# Loadbreak tap plug, 15 kV class

**Who and why**

Utility crews join underground cables with 600 A deadbreak T connectors. They need a plug that bolts into the T while the circuit is dead. From then on it takes a 200 A elbow, put on and pulled off live with an insulated stick.

**Goals**
- Make and break 200 A of load.
- Closing an elbow onto a 10 kA, ten-cycle fault must not hurt the operator. The plug may then be scrap, but must show it once the elbow is off.
- From a stick's length, the rating class is visible, and so is whether an elbow is fully home.

**Electrical**
- 8.3 kV to earth, 60 Hz; 95 kV impulse; 34 kV AC for one minute; discharge extinction at 11 kV or more.
- Bolted end: 600 A, and 25 kA for ten cycles.
- Conductors at 90 °C at most.

**Limits**
- Length: 260 mm, before and after a fault.
- Mass: 0.8 kg.
- Vaults may flood. With both ends mated, the outside must be earthed.

**Must fit**
- T connector, IEEE 386 interface 11: cone 39.9 to 52.1 mm over 81 mm, 76 mm collar. Its 5/8-11 UNC stud needs 32 mm of thread and clamps the cable lug at up to 81 N·m.
- The fitter's 3/8 in hex key.
- Elbow, IEEE 386 interface 5: cone 41.4 to 34 mm over 79.4 mm, 67 mm shoulder. Latch groove 29.8 mm and bead 32.5 mm, centred 3.2 and 6.4 mm beyond the cone's tip. The 12.7 mm probe needs 130 mm of depth. Pull-off force up to 890 N.

**Making**
- 20,000 a year, middle price.
- We mould rubber and plastics and have a bar-turning shop.
- Our rubber cures at 170 °C. Assembly is by hand at benches, with no crimping or welding line.

---

Stations are in mm from the metal face that meets the cable lug.

## What the plug has to survive

- **Bolting in:** 81 N·m, which gives about 81 / (0.2 × 0.0159) = 25 kN of clamp on the lug.
- **Pulling an elbow off:** 890 N on the latch, while an arc burns inside.
- **Closing on a fault:** the arc strikes before the metals touch and must be ended faster than an arm can move.
- **Standing for years:** 8.3 kV across the rubber, with no voids.

## Getting from 600 A to 200 A in one length

**1. One plug, not a plug with a separate bushing screwed into it.** Two pieces end to end need a third greased interface. At half the slim cone's length, 40 mm, that gives 219 + 40 + 16 of fault stroke = 275 mm, over the 260 allowed. One plug is 218.7 mm long, with the contacts nested inside the collar and the slim cone.

**2. One aluminium core, 31.75 mm across and 188 long.** Its rear is solid round the stud and its front is a sleeve round the contacts. The end face has 538 mm² on the lug, so 600 A is 1.1 A/mm². In copper the core would weigh 0.68 kg instead of 0.21, and the plug would pass 0.8 kg. The air round the contacts is at the sleeve's potential, so it carries no voltage.

**3. The key drives the core itself.** Flats on the collar would not suit the fitter's key and would wind up the rubber. The key passes down the bore into a 9.6 mm hexagon with about 21.6 mm of full flats. At 81 N·m the mean bearing pressure is 81,000 / (6 × 21.6 × 2.77² / 2) = 163 MPa, against a yield of about 276. With 10 mm of flats it would be 350.

## Keeping 15 kV in rubber

**4. EPDM moulded onto the primed core.** A separate rubber sleeve pushed on would trap air, which discharges. At least 15.5 mm lies between core and earthed collar. The field at the core is 95 / (15.25 × ln(30.75/15.25)) = 8.9 kV/mm on impulse and 0.8 in service.

**5. A moulded semiconducting collar.** A painted screen would wear where the cuffs of T and elbow slide. The collar is 76.2 mm over its seam ridge. Inside, it steps from 66 to 61.5 mm through 10 mm blends, so the step has no sharp corner. The collar's end edges stay sharp, and the discharge test has to clear them; if it does not, they must be rounded.

## Putting out the load arc

**6. A gas-giving liner close round the probe.** The acetal bore is 13 mm at its waist, 0.15 mm a side over the probe. The arc is drawn into this gap, where gas from the wall cools it until a current zero. Acetal is weak in heat, so a PBT-GF30 housing is moulded round it.

**7. Four plain spring fingers.** They close to 12.3 mm and the probe spreads each by 0.2. Beryllium copper both springs and conducts, so no separate springs are needed. Their smallest section, 57.7 mm², carries 3.5 A/mm².

## Ending a fault faster than the operator can

**8. Arc gas throws the contact at the probe.** With a fixed contact, a stick moving at 2 m/s takes 8 ms over the last 16 mm. A spring-driven contact needs a latch and a trigger. Here gas passes down the contact's bore, then through slits and two 4 mm ports to the back of the housing. At an estimated 3 MPa, on the ring between 24.5 and 13 mm (339 mm²), it pushes with 1,000 N. About 105 g then moves 16 mm in roughly 2 ms.

**9. A sprung skirt holds the contact and feeds it.** Its land is 20.2 mm free in a 20 mm cylinder. It should press with about 1,400 N, which holds 280 N at a friction of 0.2. The four fingers drag with about 4 × 70 × 0.2 = 56 N, so the drag of a normal pull-off does not by itself move the piston. Load-arc gas pushes the same way and must stay under (280 − 56) / 339 = 0.66 MPa. That pressure is to be measured in the 200 A switching tests; if it is higher, the skirt must grip harder. A flexible lead would need a joint at each end.

**10. A crushable stop.** The blow is (1,000 − 280) N × 16 mm = 11.5 J. A brass nose with a 0.5 mm wall shortens by about 1 mm at a mean 11.5 kN, with an estimated peak of 17 kN. The copper holder's weakest section, 106 mm² at the stop's thread, then sees 160 MPa. Hard-drawn bar yields at 250; annealed copper would stretch.

**11. Close fit plus foam behind the gas.** The housing runs 0.15 mm a side in the sleeve, a leak of 11.5 mm² against the 28 mm² between contact and stop ring (17.2 and 18.2 mm) that feeds the space behind it. A foam band, squeezed by a third, shuts it until the gas builds up.

## The latch and what the operator sees

**12. A glass-filled nylon nose, screwed in.** It puts 30 mm of insulation beyond the live sleeve and stands the 170 °C cure. An unslit snap ring of this size gives only 14 × 1.2% = 0.17 mm a side, and slits would let rubber in. At 890 N the M28 × 1 thread root, about 90 mm², sees 10 MPa, against some 50 that this nylon bears when hot and moist.

**13. Three colours.** A yellow ring at the shoulder disappears under a seated elbow. Its twelve notches let air under the cuff once its edge reaches the ring, which limits the vacuum as it is pulled off. A white band marks the rating. The red housing stands 16 mm further out after a fault.

## Making 20,000 a year

- **Core, contact holder:** turned from bar, broached, tinned. Bores suit stock drills.
- **Piston contact:** turned from tube. Opposed slots are cut together.
- **Stop ring:** turned from brass bar, then two flats are milled.
- **Collar:** rubber moulded, parted at its ridge.
- **Body:** injected round core and nose, which a pin and a mandrel centre, and inside the collar, which slides hold. Both cones draw along the axis and have no seam.
- **Nose, liner:** injection moulded with side slides, bores drafted both ways.
- **Housing:** moulded over the liner, with an unscrewing core for its thread.
- **Ring, band:** moulded TPE; the ring's bead strips off its core.
- **Bought:** foam tube, cut to length.

## Assembly, all by hand

1. Screw the nose piece into the core.
2. Place both in the mould with the collar; inject and cure the body.
3. Push the contact part way into its holder; screw in the stop ring.
4. Stretch the foam onto the lined housing. Screw the housing onto the contact, held by a bar through its ports, and push the piston home.
5. Grease the foam and put joint compound on the holder's tail. Screw this cartridge into the core at 30 N·m with a long 7/16 in key. The key's corners are eased to 12.7 mm, so that it spreads the fingers no more than a probe does.
6. Fit band and ring; test discharge and AC withstand on every plug.

## Check against the brief

| Target | Verdict |
|---|---|
| Length 260 mm | Met: 218.7, and about 236 after a fault |
| Mass 0.8 kg | Met: 0.725 |
| T and elbow interfaces | Met as drawn; cones to be measured on first mouldings |
| Probe depth 130 mm | Met: 138 |
| 3/8 in key | Met as drawn: 11.0 mm across corners, narrowest passage 11.2; with only 0.1 mm a side, run-out between the two hexagons is to be checked |
| 81 N·m; 890 N | Met by calculation: 163 MPa in the socket, 10 MPa in the nose |
| Voltage withstand, discharge | To be tested |
| 600 A and 25 kA; 90 °C | To be tested |
| 200 A switching, 10 kA fault close | To be tested |
| Earthed outside when mated | Collar earthed through both cuffs, with the insulating band lying over it; resistance to be tested |
| Flooding | To be tested |
| Seating and rating visible | To be tested with elbows fitted |
| Fault visible | Red tube 16 mm out after a full stroke; to be tested with the fault close |
| Middle price | Not costed |

**Weak spots I accept**
- The skirt's force depends on hundredths of a millimetre, so its diameter and the cylinder's need tight control: 0.01 mm shifts the hold by 14 N. Their tolerances must be set before release.
- The 17 kN blow exceeds the holder's 7.5 kN clamp, so its shoulder lifts for an instant and the thread carries the load, at about 17,000 / (π × 19 × 9 / 2) = 63 MPa of shear against some 140 for the copper, the weaker of the two metals.
- Nothing resets the piston; the plug is replaced after a fault.
- The bare tap end has live metal inside and must never be left energised without a cap. No cap is in the model yet, and the buyer has still to be asked who supplies it.

design.py (build123d, millimetres) builds the pieces and their assembly, and ends with product, the parts list, where each made piece names the folder of its shop programs. Its other words: bodies: what moves as one, the first standing still; joins: how the copies of a body hold; joints: a tree, each at 0 in the pose drawn; holds_by: the pair that keeps a setting, or hand, or load; stops: copies that meet at the end of a range; order: each copy with the way it comes from, and how far; show: about six seconds of the product at work; stands: false if it is held, hung or bolted down; mounted: what a wall, door or bench holds; part_of: the larger machine; in_place: wound, tied or threaded where it sits; limbs: a latch, tab or flap that bends as part of its piece; yearly: how many are made in a year; spec: the ratings, loads, sizes and flows of such a product; tools: tool points with their payload.

FILE: design.py
"""600 A, 15 kV class loadbreak tap plug. Each piece stands on its own Z axis, with the 600 A end down."""
from math import radians, tan

from build123d import *


# Stations along the plug, from the core's end face
LENGTH = 218.7
CONE_AT = 1
COLLAR_AT = 82
BAND_AT = 101.6
RING_AT = 122.8
SHOULDER_AT = 130.2
TAP_TIP_AT = 209.6
NOSE_END_AT = 218
HOLDER_AT = 66
FLOOR_AT = 78  # floor of the core's sleeve
PISTON_AT = 82
HOUSING_AT = 132
SEAL_AT = 143
LINER_AT = 167
NOSE_AT = 176

DRAFT, PIN_DRAFT = 2 * tan(radians(1)), 2 * tan(radians(0.6))  # on the diameter, for each mm
DRILL_POINT = 140
EDGE, LEAD = 0.3, 1  # lead-ins are EDGE deep and LEAD long
ROOT_R = 0.6  # small corners of mouldings
THREAD_LEAD = 0.7  # chamfer at a thread's start

# Body
CONE_TIP_D, CONE_FOOT_D = 39.9, 52.1  # IEEE 386 interface 11 (cone D), 600 A deadbreak
TAP_TIP_D, TAP_FOOT_D = 34, 41.4  # IEEE 386 interface 5, 200 A loadbreak
CONE_TIP_R, FOOT_R = 2.5, 2

# Shield collar and rating band
COLLAR_D, COLLAR_R, STEP_ROOT_D, STEP_D = 76.2, 2, 67.6, 67
COLLAR_L, FLANGE_L = RING_AT - COLLAR_AT, BAND_AT - COLLAR_AT
SEAM_Z, SEAM_W, SEAM_H = 6, 0.8, 0.2  # the ridge on which the mould parts
COLLAR_MOUTH_D, COLLAR_BORE, COLLAR_TAPER, COLLAR_BLEND_R = 66, 61.5, (13, 21), 10
BAND_D, BAND_L, BAND_R = 72, 11.4, 1
BAND_BORE = 66  # as moulded; it is stretched onto the collar

# Seating ring
RING_L, RING_R = SHOULDER_AT - RING_AT, 2
VENTS, VENT_W, VENT_DEPTH, VENT_START = 12, 2, 0.4, 12
RING_LIP_D, RING_LIP_T = 56, 2
RING_BARB_Z, RING_BARB_RAMP, RING_BARB_LAND, RING_BARB_H, RING_STRETCH = 2.2, 1.5, 0.6, 0.9, 0.6

# Core
CORE_D, CORE_L, CORE_EDGE = 31.75, 188, 0.4
SLEEVE_D, SLEEVE_TAPER, SLEEVE_RIM_R = 30.5, (92, 100), 0.6
STUD_D, STUD_PITCH, STUD_DEPTH = 15.875, 25.4 / 11, 32  # 5/8-11 UNC
STUD_DRILL, STUD_DRILL_DEPTH, STUD_MOUTH_D = 13.5, 39, 16.5
HEX_AF = 9.6  # ASME B18.3 socket for a 3/8 in key
TAIL_D, TAIL_PITCH = 20, 1  # M20 x 1, for the contact holder
TAIL_DRILL, TAIL_TAP_AT, TAIL_DRILL_AT = TAIL_D - TAIL_PITCH, HOLDER_AT - 1.5 * TAIL_PITCH, HOLDER_AT - 3 * TAIL_PITCH
SLEEVE_DRILL, SLEEVE_BORE, SLEEVE_BORE_AT = 24.25, 24.5, 127
SPIGOT_D, SPIGOT_PITCH, SPIGOT_FLOOR_AT = 28, 1, 175  # M28 x 1, for the nose piece

# Nose piece: the elbow latches in its groove (IEEE 386 interface 5)
NOSE_L = NOSE_END_AT - NOSE_AT
NOSE_D, NOSE_LAND, NOSE_GROOVE_D, NOSE_GROOVE_AT, NOSE_BEAD_AT = 32.5, 0.4, 29.8, 212.8, 216
NOSE_NECK_D, NOSE_RIB_L, NOSE_WAIST_Z = 28.6, 3, 12

# Piston contact
STROKE = 16
CYLINDER_D, LAND_GRIP, LAND_L = 20, 0.2, 4  # the knurled land is drawn free, larger than the cylinder by its grip
SKIRT_L, SKIRT_BORE = 17, 14.5  # the four leaves press the land out with 1400 N in all: it slides at 280 N with a friction of 0.2
BARREL_D, BARREL_L = 19.5, 19  # its shoulder, ahead of the slits, meets the stop ring
WAIST_D, PISTON_BORE, PISTON_L = 17.2, 13.25, 84
SHANK_D, SHANK_PITCH, SHANK_THREAD_L = 18, 0.75, 8.5  # M18 x 0.75
SHANK_Z = HOUSING_AT - PISTON_AT
PORT_D, PORT_Z = 4, 46  # lets the gas behind the housing, and takes a tommy bar
FINGER_Z = SHANK_Z + SHANK_THREAD_L
FINGERS, SLOT_W, FINGER_ROOT_D, FINGER_NECK_D, FINGER_TIP_D = 4, 1, 16.2, 16, 15.8
SHANK_LEAD = (SHANK_D - FINGER_ROOT_D) / 2
PROBE_D, FINGER_SET = 12.7, 0.2  # IEEE 386 200 A probe; the fingers are drawn free, closer than it by their set, and press with 70 N each
FINGER_SWING = 0.7  # degrees, with the probe in
GRIP_D, GRIP_L, GRIP_MOUTH_D, GRIP_LEAD = PROBE_D - 2 * FINGER_SET, 4, 13.5, 1.5

# Stop ring
STOP_AT = PISTON_AT + BARREL_L + STROKE
CRUSH_D, CRUSH_L = 19.2, 4  # thin nose: the 12 J of a fault close upset it by 1 mm, with 17 kN at most
STOP_THREAD_D, STOP_PITCH, STOP_THREAD_L = 21, 0.75, 7.5  # M21 x 0.75
STOP_HEAD_Z, STOP_HEAD_L, STOP_AF, STOP_BORE = CRUSH_L + STOP_THREAD_L, 2.5, 22, 18.2
RELIEF_W, STOP_RELIEF_D = 1.5, 20

# Contact holder
HOLDER_D, HOLDER_L = 24, STOP_AT + STOP_HEAD_Z - HOLDER_AT
TAIL_L, TAIL_RELIEF_D, TAIL_RELIEF_W = FLOOR_AT - HOLDER_AT, 18.6, 2
HOLDER_AF = 11.2  # ASME B18.3 socket for the maker's 7/16 in key; the fitter's 3/8 in key turns freely in it
FUNNEL_ANGLE = 60
FUNNEL_L = SKIRT_BORE / 2 / tan(radians(FUNNEL_ANGLE / 2))
LEDGE_Z = PISTON_AT - HOLDER_AT
HOLDER_RELIEF_Z = HOLDER_L - STOP_THREAD_L - RELIEF_W

# Snuffer housing
HOUSING_D, HOUSING_L, HOUSING_R = 24.2, LENGTH - HOUSING_AT, 0.5  # its close fit in the sleeve throttles the gas, with or without the seal
FINGER_ROOM_D, MOUTH_D = 17.3, 17
LINER_Z = LINER_AT - HOUSING_AT
GUIDES, GUIDE_W, GUIDE_D, GUIDE_LAND = 4, 3, 13.6, 1.5

# Gas seal
SEAL_SEAT_D, SEAL_T, SEAL_W, SEAL_PLAY = 22.5, 1.5, 12, 0.5
SEAL_LEAD_D, SEAL_LEAD_L = 26.2, 2  # lead-ins of nose piece and sleeve

# Snuffer liner
LINER_D, LINER_BORE, LINER_L, LINER_WAIST_Z = 18, 13, 48, 28
GAS_ROOM_D, GAS_ROOM_L = 14.6, 5
KEY_GROOVE_D, KEY_GROOVE_W, KEY_GROOVES_Z = 16.8, 3, (11, 40)


def half_section(*corners):
    """A sketch to revolve about Z, through corners (diameter, z) or (diameter, z, fillet radius)."""
    with BuildSketch(Plane.XZ) as section:
        Polygon(*[(d / 2, z) for d, z, *_ in corners], align=None)
        for d, z, radius in (c for c in corners if len(c) == 3):
            fillet(section.vertices().sort_by_distance((d / 2, z))[0], radius)
    return section.sketch


def point_length(d):
    """Length of a drill's point."""
    return d / 2 / tan(radians(DRILL_POINT / 2))


def make_core():
    """Conductor: stud thread, drive socket, and the sleeve that screens the contacts."""
    with BuildPart() as core:
        revolve(half_section((0, 0), (CORE_D - 2 * CORE_EDGE, 0), (CORE_D, CORE_EDGE), (CORE_D, SLEEVE_TAPER[0]),
                             (SLEEVE_D, SLEEVE_TAPER[1]), (SLEEVE_D, CORE_L, SLEEVE_RIM_R), (0, CORE_L)), Axis.Z)
        # stud hole
        revolve(half_section((0, 0), (STUD_MOUTH_D, 0), (STUD_D, (STUD_MOUTH_D - STUD_D) / 2), (STUD_D, STUD_DEPTH),
                             (STUD_DRILL, STUD_DEPTH), (STUD_DRILL, STUD_DRILL_DEPTH),
                             (0, STUD_DRILL_DEPTH + point_length(STUD_DRILL))), Axis.Z, mode=Mode.SUBTRACT)
        # tapped hole for the holder's tail
        revolve(half_section((0, TAIL_DRILL_AT - point_length(TAIL_DRILL)), (TAIL_DRILL, TAIL_DRILL_AT), (TAIL_DRILL, TAIL_TAP_AT),
                             (TAIL_D, TAIL_TAP_AT), (TAIL_D, FLOOR_AT), (0, FLOOR_AT)), Axis.Z, mode=Mode.SUBTRACT)
        # sleeve bore and the nose piece's thread
        revolve(half_section((0, FLOOR_AT), (SLEEVE_DRILL, FLOOR_AT), (SLEEVE_DRILL, SLEEVE_BORE_AT - LEAD), (SLEEVE_BORE, SLEEVE_BORE_AT),
                             (SLEEVE_BORE, SPIGOT_FLOOR_AT - SEAL_LEAD_L), (SEAL_LEAD_D, SPIGOT_FLOOR_AT),
                             (SPIGOT_D, SPIGOT_FLOOR_AT), (SPIGOT_D, CORE_L), (0, CORE_L)), Axis.Z, mode=Mode.SUBTRACT)
        # drive socket, broached through; the stud and the clamped lug shut it in service
        with BuildSketch(Plane.XY.offset(STUD_DRILL_DEPTH)):
            RegularPolygon(HEX_AF / 2, 6, major_radius=False)
        extrude(amount=TAIL_DRILL_AT - STUD_DRILL_DEPTH, mode=Mode.SUBTRACT)
    return core.part


def make_nose_piece():
    """Latch bead for the elbow, on a neck that the rubber fills; its thread draws the rib tight onto the sleeve's rim."""
    rib, head = CORE_L - NOSE_AT, TAP_TIP_AT - NOSE_AT
    groove, bead = NOSE_GROOVE_AT - NOSE_AT, NOSE_BEAD_AT - NOSE_AT
    land, bead_r, mouth = head + NOSE_LAND, NOSE_L - bead, NOSE_L - SEAL_LEAD_L
    with BuildPart() as nose:
        revolve(half_section((0, 0), (SPIGOT_D - 2 * THREAD_LEAD, 0), (SPIGOT_D, THREAD_LEAD),
                             (SPIGOT_D, rib), (SLEEVE_D, rib), (SLEEVE_D, rib + NOSE_RIB_L),
                             (NOSE_NECK_D, rib + NOSE_RIB_L + LEAD, ROOT_R), (NOSE_NECK_D, head, ROOT_R), (NOSE_D, head),
                             (NOSE_D, land), (0, land)), Axis.Z)
        with BuildSketch(Plane.XZ):
            with BuildLine():
                crest = CenterArc((NOSE_D / 2 - bead_r, bead), bead_r, -45, 135)
                Polyline(crest @ 1, (0, NOSE_L), (0, land), (NOSE_D / 2, land))
                ThreePointArc((NOSE_D / 2, land), (NOSE_GROOVE_D / 2, groove), crest @ 0)
            make_face()
        revolve(axis=Axis.Z)
        # bore, drafted both ways from its waist
        revolve(half_section((0, 0), (SLEEVE_BORE + PIN_DRAFT * NOSE_WAIST_Z, 0), (SLEEVE_BORE, NOSE_WAIST_Z),
                             (SLEEVE_BORE + PIN_DRAFT * (mouth - NOSE_WAIST_Z), mouth), (SEAL_LEAD_D, NOSE_L), (0, NOSE_L)),
                Axis.Z, mode=Mode.SUBTRACT)
    return nose.part


def make_shield_collar():
    """Earthed semiconducting screen, with the mould seam round its large step."""
    flange_d = COLLAR_D - 2 * SEAM_H
    back_d, front_d = flange_d - PIN_DRAFT * SEAM_Z, flange_d - PIN_DRAFT * (FLANGE_L - SEAM_Z)
    with BuildPart() as collar:
        revolve(half_section((COLLAR_MOUTH_D, 0), (back_d, 0, COLLAR_R), (flange_d, SEAM_Z - SEAM_W / 2),
                             (COLLAR_D, SEAM_Z), (flange_d, SEAM_Z + SEAM_W / 2), (front_d, FLANGE_L, COLLAR_R),
                             (STEP_ROOT_D, FLANGE_L), (STEP_D, COLLAR_L), (COLLAR_BORE, COLLAR_L),
                             (COLLAR_BORE + PIN_DRAFT * (COLLAR_L - COLLAR_TAPER[1]), COLLAR_TAPER[1], COLLAR_BLEND_R),
                             (COLLAR_MOUTH_D - PIN_DRAFT * COLLAR_TAPER[0], COLLAR_TAPER[0], COLLAR_BLEND_R)), Axis.Z)
    return collar.part


def ring_seat(z, stretch=0):
    """Corners of the seating ring's barbed seat, from the ring's back at z; the ring is moulded smaller by its stretch."""
    d, barb, lip = COLLAR_BORE - stretch, z + RING_BARB_Z, z + RING_L - RING_LIP_T
    barb_d, catch = d - 2 * RING_BARB_H, barb + RING_BARB_LAND
    return [(d, z), (d, barb - RING_BARB_RAMP), (barb_d, barb), (barb_d, catch), (d, catch + EDGE),
            (d, lip, ROOT_R), (RING_LIP_D, lip), (RING_LIP_D - DRAFT * RING_LIP_T, z + RING_L)]


def make_body(shrink=0):
    """Insulation: both cones, moulded between core, nose piece and collar. Its origin is the core's.
    With shrink, the cones' walls are as thick as before they cool onto the core."""
    cone_tip, cone_foot = (d + shrink * (d - CORE_D) for d in (CONE_TIP_D, CONE_FOOT_D))
    tap_tip, tap_foot = (d + shrink * (d - SLEEVE_D) for d in (TAP_TIP_D, TAP_FOOT_D))
    with BuildPart() as body:
        revolve(half_section((NOSE_NECK_D, CONE_AT), (cone_tip, CONE_AT, CONE_TIP_R), (cone_foot, COLLAR_AT, FOOT_R),
                             (COLLAR_MOUTH_D, COLLAR_AT), (COLLAR_MOUTH_D, RING_AT), *ring_seat(RING_AT),
                             (tap_foot, SHOULDER_AT, FOOT_R), (tap_tip, TAP_TIP_AT, ROOT_R), (NOSE_NECK_D, TAP_TIP_AT)), Axis.Z)
        for insert in body_inserts():
            add(insert, mode=Mode.SUBTRACT)
    return body.part


def body_inserts():
    return [make_core(), Pos(Z=NOSE_AT) * make_nose_piece(), Pos(Z=COLLAR_AT) * make_shield_collar()]


def make_rating_band():
    """Removable band that marks the 8.3 / 14.4 kV loadbreak rating."""
    edge_d, mouth_d = BAND_D - DRAFT * BAND_L / 2, BAND_BORE - DRAFT * BAND_L
    with BuildPart() as band:
        revolve(half_section((BAND_BORE, 0), (edge_d, 0, BAND_R), (BAND_D, BAND_L / 2), (edge_d, BAND_L, BAND_R), (mouth_d, BAND_L)), Axis.Z)
    return band.part


def make_seating_ring():
    """A seated elbow hides it; its notches let air under the elbow's cuff."""
    with BuildPart() as ring:
        revolve(half_section((STEP_D, 0), (STEP_D - DRAFT * RING_L, RING_L, RING_R), *reversed(ring_seat(0, RING_STRETCH))), Axis.Z)
        with BuildSketch():
            with PolarLocations(STEP_D / 2, VENTS, VENT_START):
                Rectangle(2 * VENT_DEPTH, VENT_W)
        extrude(amount=RING_L, taper=-1, mode=Mode.SUBTRACT)
    return ring.part


def make_contact_holder():
    """The piston's cylinder. Its threaded tail clamps its shoulder on the core's floor; the funnel is gas chamber and lead-in for the keys."""
    relief = TAIL_L - TAIL_RELIEF_W
    with BuildPart() as holder:
        revolve(half_section((0, 0), (TAIL_D - 2 * THREAD_LEAD, 0), (TAIL_D, THREAD_LEAD), (TAIL_D, relief),
                             (TAIL_RELIEF_D, relief), (TAIL_RELIEF_D, TAIL_L), (HOLDER_D - 2 * EDGE, TAIL_L),
                             (HOLDER_D, TAIL_L + LEAD), (HOLDER_D, HOLDER_L), (0, HOLDER_L)), Axis.Z)
        with Locations((0, 0, HOLDER_L)):
            Hole(CYLINDER_D / 2, HOLDER_L - LEDGE_Z)
            Hole(STOP_THREAD_D / 2, HOLDER_L - HOLDER_RELIEF_Z)
        revolve(half_section((0, LEDGE_Z - FUNNEL_L), (SKIRT_BORE, LEDGE_Z), (0, LEDGE_Z)), Axis.Z, mode=Mode.SUBTRACT)
        with BuildSketch():
            RegularPolygon(HOLDER_AF / 2, 6, major_radius=False)
        extrude(amount=LEDGE_Z, mode=Mode.SUBTRACT)
    return holder.part


def make_piston_contact():
    """Barrel with a sprung skirt, whose knurled land grips the cylinder and takes its current; threaded shank; spring fingers."""
    land_d, grip_z = CYLINDER_D + LAND_GRIP, PISTON_L - GRIP_L
    with BuildPart() as piston:
        revolve(half_section((SKIRT_BORE, 0), (BARREL_D, 0), (land_d, LEAD), (land_d, LAND_L), (BARREL_D, LAND_L + LEAD),
                             (BARREL_D, BARREL_L), (WAIST_D, BARREL_L), (WAIST_D, SHANK_Z - LEAD), (SHANK_D, SHANK_Z),
                             (SHANK_D, FINGER_Z - SHANK_LEAD), (FINGER_ROOT_D, FINGER_Z), (FINGER_NECK_D, grip_z),
                             (FINGER_TIP_D, PISTON_L, EDGE), (GRIP_MOUTH_D, PISTON_L), (GRIP_D, PISTON_L - GRIP_LEAD), (GRIP_D, grip_z),
                             (PISTON_BORE, grip_z - point_length(PISTON_BORE - GRIP_D)),
                             (PISTON_BORE, SKIRT_L + point_length(SKIRT_BORE - PISTON_BORE)), (SKIRT_BORE, SKIRT_L)), Axis.Z)
        for start, end in ((0, SKIRT_L), (FINGER_Z, PISTON_L)):
            with BuildSketch(Plane.XY.offset(start)):
                with PolarLocations(SHANK_D / 2, FINGERS):
                    Rectangle(SHANK_D / 2, SLOT_W)
            extrude(amount=end - start, mode=Mode.SUBTRACT)
        with Locations(Location((0, 0, PORT_Z), (0, 90, 0))):
            Hole(PORT_D / 2)
    return piston.part


def make_stop_ring():
    """Ends the fault-close stroke on a nose that is crushed, once; screwed home by two flats."""
    top, relief = STOP_HEAD_Z + STOP_HEAD_L, STOP_HEAD_Z - RELIEF_W
    with BuildPart() as ring:
        revolve(half_section((STOP_BORE, 0), (CRUSH_D, 0), (CRUSH_D, CRUSH_L), (STOP_THREAD_D, CRUSH_L + THREAD_LEAD),
                             (STOP_THREAD_D, relief), (STOP_RELIEF_D, relief), (STOP_RELIEF_D, STOP_HEAD_Z), (HOLDER_D, STOP_HEAD_Z),
                             (HOLDER_D, top), (STOP_BORE, top)), Axis.Z)
        with BuildSketch():
            Rectangle(2 * HOLDER_D, STOP_AF)
        extrude(amount=top, mode=Mode.INTERSECT)
    return ring.part


def make_snuffer_liner():
    """Gives off the gas that puts out the arc; two grooves key it in the housing."""
    throat = GAS_ROOM_L + LEAD
    with BuildPart() as liner:
        revolve(half_section((GAS_ROOM_D, 0), (LINER_D, 0), (LINER_D, LINER_L),
                             (LINER_BORE + PIN_DRAFT * (LINER_L - LINER_WAIST_Z), LINER_L), (LINER_BORE, LINER_WAIST_Z),
                             (LINER_BORE + PIN_DRAFT * (LINER_WAIST_Z - throat), throat),
                             (GAS_ROOM_D - DRAFT * GAS_ROOM_L, GAS_ROOM_L)), Axis.Z)
        for z in KEY_GROOVES_Z:
            revolve(half_section((KEY_GROOVE_D, z, ROOT_R), (LINER_D, z - EDGE), (LINER_D, z + KEY_GROOVE_W + EDGE),
                                 (KEY_GROOVE_D, z + KEY_GROOVE_W, ROOT_R)), Axis.Z, mode=Mode.SUBTRACT)
    return liner.part


def make_snuffer_housing():
    """Tube moulded over the liner and screwed onto the piston contact; four guides centre the probe."""
    mouth = LINER_Z + LINER_L
    seal_foot, seal_top = SEAL_AT - HOUSING_AT - SEAL_PLAY, SEAL_AT - HOUSING_AT + SEAL_W + SEAL_PLAY
    with BuildPart() as housing:
        revolve(half_section((SHANK_D, 0), (HOUSING_D, 0, HOUSING_R), (HOUSING_D, seal_foot - EDGE), (SEAL_SEAT_D, seal_foot, ROOT_R),
                             (SEAL_SEAT_D, seal_top, ROOT_R), (HOUSING_D, seal_top + EDGE), (HOUSING_D, HOUSING_L, HOUSING_R),
                             (MOUTH_D + DRAFT * (HOUSING_L - mouth), HOUSING_L), (MOUTH_D, mouth), (GAS_ROOM_D, mouth),
                             (GAS_ROOM_D, LINER_Z), (FINGER_ROOM_D - PIN_DRAFT * (LINER_Z - SHANK_THREAD_L), LINER_Z),
                             (FINGER_ROOM_D, SHANK_THREAD_L - (FINGER_ROOM_D - FINGER_ROOT_D) / 2),
                             (SHANK_D, SHANK_THREAD_L - SHANK_LEAD)), Axis.Z)
        add(Pos(Z=LINER_Z) * make_snuffer_liner(), mode=Mode.SUBTRACT)
        guide = extrude(half_section((GUIDE_D, mouth), (LINER_D, mouth), (LINER_D, HOUSING_L), (MOUTH_D - LEAD, HOUSING_L),
                                     (GUIDE_D + DRAFT * GUIDE_LAND, mouth + GUIDE_LAND)), GUIDE_W / 2, both=True, mode=Mode.PRIVATE)
        with PolarLocations(0, GUIDES, 180 / GUIDES):
            add(guide)
    return housing.part


def make_gas_seal():
    """Seamless band of closed-cell foam at its free thickness; the sleeve squeezes it by a third."""
    with BuildPart() as seal:
        with BuildSketch():
            Circle(SEAL_SEAT_D / 2 + SEAL_T)
            Circle(SEAL_SEAT_D / 2, mode=Mode.SUBTRACT)
        extrude(amount=SEAL_W)
    return seal.part


def on_axis(station):
    return [station, 0, COLLAR_D / 2]


def at(station):
    return Location(tuple(on_axis(station)), (0, 90, 0))


def thread(male, d, pitch, start, end):
    return {"male": male, "d": d, "pitch": pitch, "from": [0, 0, start], "to": [0, 0, end]}


def finger(number, sx, sy):
    """The finger in the contact's quadrant (sx, sy), as the probe bends it outward."""
    root, edge = FINGER_ROOT_D / 3, SHANK_D / 2
    return {"name": f"finger {number}", "of": "Piston contact-1", "range": [0, FINGER_SWING], "axis": [0, sx, sy],
            "box": [[min(0, sx * edge), min(0, sy * edge), FINGER_Z], [max(0, sx * edge), max(0, sy * edge), PISTON_L + LEAD]],
            "at": [PISTON_AT + FINGER_Z, sy * root, COLLAR_D / 2 - sx * root]}


if __name__ == "__main__":
    assembly = Compound(children=[
        at(0) * make_core(),  # Core-1
        at(0) * make_body(),  # Body-1
        at(NOSE_AT) * make_nose_piece(),  # Nose piece-1
        at(COLLAR_AT) * make_shield_collar(),  # Shield collar-1
        at(BAND_AT) * make_rating_band(),  # Rating band-1
        at(RING_AT) * make_seating_ring(),  # Seating ring-1
        at(HOLDER_AT) * make_contact_holder(),  # Contact holder-1
        at(PISTON_AT) * make_piston_contact(),  # Piston contact-1
        at(STOP_AT) * make_stop_ring(),  # Stop ring-1
        at(HOUSING_AT) * make_snuffer_housing(),  # Snuffer housing-1
        at(LINER_AT) * make_snuffer_liner(),  # Snuffer liner-1
        at(SEAL_AT) * make_gas_seal(),  # Gas seal-1
    ])

OUT, IN = [1, 0, 0], [-1, 0, 0]
fingers = [finger(k + 1, *signs) for k, signs in enumerate([(1, 1), (-1, 1), (-1, -1), (1, -1)])]
product = {
    "name": "600 A 15 kV loadbreak tap plug",
    "yearly": 20000,
    "pieces": {
        "Core": {"folder": "core", "material": "aluminium 6061-T6", "finish": "tin",
                 "threads": [thread(False, STUD_D, STUD_PITCH, 0, STUD_DEPTH), thread(False, TAIL_D, TAIL_PITCH, FLOOR_AT, TAIL_TAP_AT),
                             thread(False, SPIGOT_D, SPIGOT_PITCH, CORE_L, NOSE_AT)]},
        "Body": {"folder": "body", "material": "rubber EPDM", "finish": "#5c5b61 rubber"},
        "Nose piece": {"folder": "nose_piece", "material": "PA6-GF30 V0", "finish": "#e4e0d4 plastic",
                       "threads": [thread(True, SPIGOT_D, SPIGOT_PITCH, 0, CORE_L - NOSE_AT)]},
        # carbon-filled semiconducting EPDM
        "Shield collar": {"folder": "shield_collar", "material": "rubber EPDM", "finish": "#2e2f30 rubber"},
        "Rating band": {"folder": "rating_band", "material": "TPE", "finish": "#f4f4f1 plastic"},
        "Seating ring": {"folder": "seating_ring", "material": "TPE", "finish": "#f0d348 plastic"},
        # hard-drawn bar, which yields at 250 MPa
        "Contact holder": {"folder": "contact_holder", "material": "copper ETP", "finish": "tin",
                           "threads": [thread(True, TAIL_D, TAIL_PITCH, 0, TAIL_L - TAIL_RELIEF_W),
                                       thread(False, STOP_THREAD_D, STOP_PITCH, HOLDER_L, HOLDER_L - STOP_THREAD_L)]},
        # the high-conductivity grade C17510, aged
        "Piston contact": {"folder": "piston_contact", "material": "beryllium copper", "finish": "tin",
                           "threads": [thread(True, SHANK_D, SHANK_PITCH, FINGER_Z, SHANK_Z)]},
        "Stop ring": {"folder": "stop_ring", "material": "brass C360", "finish": "brass",
                      "threads": [thread(True, STOP_THREAD_D, STOP_PITCH, CRUSH_L, STOP_HEAD_Z - RELIEF_W)]},
        "Snuffer housing": {"folder": "snuffer_housing", "material": "PBT-GF30 V0", "finish": "#c0443c plastic",
                            "threads": [thread(False, SHANK_D, SHANK_PITCH, 0, SHANK_THREAD_L - SHANK_LEAD)]},
        # acetal copolymer filled with melamine
        "Snuffer liner": {"folder": "snuffer_liner", "material": "acetal (POM)", "finish": "white plastic"},
        "Gas seal": {"folder": "gas_seal", "material": "foam", "finish": "dark grey foam"},
    },
    "bodies": {"plug": ["Core-1"], "piston": ["Piston contact-1", "Snuffer housing-1", "Snuffer liner-1", "Gas seal-1"]},
    "joins": [
        ["Body-1", "Core-1", "overmould"],  # bonded through the core's primer
        ["Body-1", "Nose piece-1", "overmould"],
        ["Body-1", "Shield collar-1", "overmould"],
        ["Rating band-1", "Shield collar-1", "press"],  # held by its own stretch and removable by hand
        ["Seating ring-1", "Body-1", "snap"],
        ["Snuffer housing-1", "Snuffer liner-1", "overmould"],
    ],
    "joints": [{"name": "fault close", "type": "slide", "on": "plug", "moves": "piston", "at": on_axis(PISTON_AT), "axis": OUT,
                "range": [0, STROKE], "holds_by": ["Piston contact-1", "Contact holder-1"]}],
    "stops": [{"joint": "fault close", "at": 0, "between": ["Piston contact-1", "Contact holder-1"]},
              {"joint": "fault close", "at": STROKE, "between": ["Piston contact-1", "Stop ring-1"]}],
    "limbs": fingers,
    "order": [
        {"put": ["Core-1"]},
        {"put": ["Nose piece-1"], "from": OUT, "travel": 20},
        {"put": ["Shield collar-1"], "from": OUT, "travel": 140},  # the mould holds it until the body is cured
        {"put": ["Body-1"], "in_place": "poured"},  # injected and cured in its mould
        {"group": "snuffer", "steps": [
            {"put": ["Snuffer liner-1"]},
            {"put": ["Snuffer housing-1"], "from": OUT, "travel": 90},
            {"put": ["Gas seal-1"], "from": IN, "travel": 30}]},  # stretched over the housing's end, and greased
        {"group": "cartridge", "steps": [
            {"put": ["Contact holder-1"]},
            {"put": ["Piston contact-1"], "from": OUT, "travel": 50},
            {"put": ["Stop ring-1"], "from": OUT, "travel": 60},
            {"put": ["@snuffer"], "from": OUT, "travel": 40}]},  # screwed on while the piston stands out, with a tommy bar in its ports
        {"put": ["@cartridge"], "from": OUT, "travel": 155},  # screwed home by the holder's socket at 30 N m, with joint compound on the tail
        {"put": ["Rating band-1"], "from": OUT, "travel": 120},
        {"put": ["Seating ring-1"], "from": OUT, "travel": 100},
    ],
    "show": [{"move": {"fault close": 0}, "seconds": 1}, {"move": {"fault close": STROKE}, "seconds": 0.8},
             {"move": {f["name"]: FINGER_SWING for f in fingers}, "seconds": 2.2},
             {"move": {"fault close": 0, **{f["name"]: 0 for f in fingers}}, "seconds": 2}],
    "stands": False,
    "mounted": ["Core-1"],
    "part_of": "600 A deadbreak T connector",
    "spec": {
        "size": [LENGTH, COLLAR_D, COLLAR_D], "grams": 725,
        # voltage class: 8.3 kV to earth, 14.4 kV between phases
        "volts": 15000, "amps": 200, "hz": 60, "ka": 10, "bil_kv": 95, "watts_lost": 4,  # the tap; the bolted face takes 600 A, 25 kA
        # cone D spans three pieces: the collar's face, the body's cone and the core's thread
        "mates": [["Shield collar-1", "cone D", on_axis(COLLAR_AT), IN], ["Core-1", "5/8-11 UNC"],
                  ["Body-1", "IEEE 386 interface 5", on_axis(SHOULDER_AT), OUT]],
        "work": [{"drive": "fault close", "by": "fluid", "out": "fault close", "travel": STROKE}],
        "flows": [{"of": "arc gas", "in": on_axis(LINER_AT + LINER_L - LEAD), "out": on_axis(PISTON_AT - LEAD), "bore": 12}],
        "loads": [{"on": "Nose piece-1", "newtons": 890, "way": OUT},  # pulling an elbow off
                  {"joint": "fault close", "newtons": 1000},  # 3 MPa of arc gas
                  {"on": "Stop ring-1", "newtons": 17000, "way": OUT}],  # the blow that ends the stroke, once
        "swap": {"pull": OUT, "grip": "Core-1", "release": "unscrewed with a 3/8 in hex key", "live": False, "tools": True},
    },
}
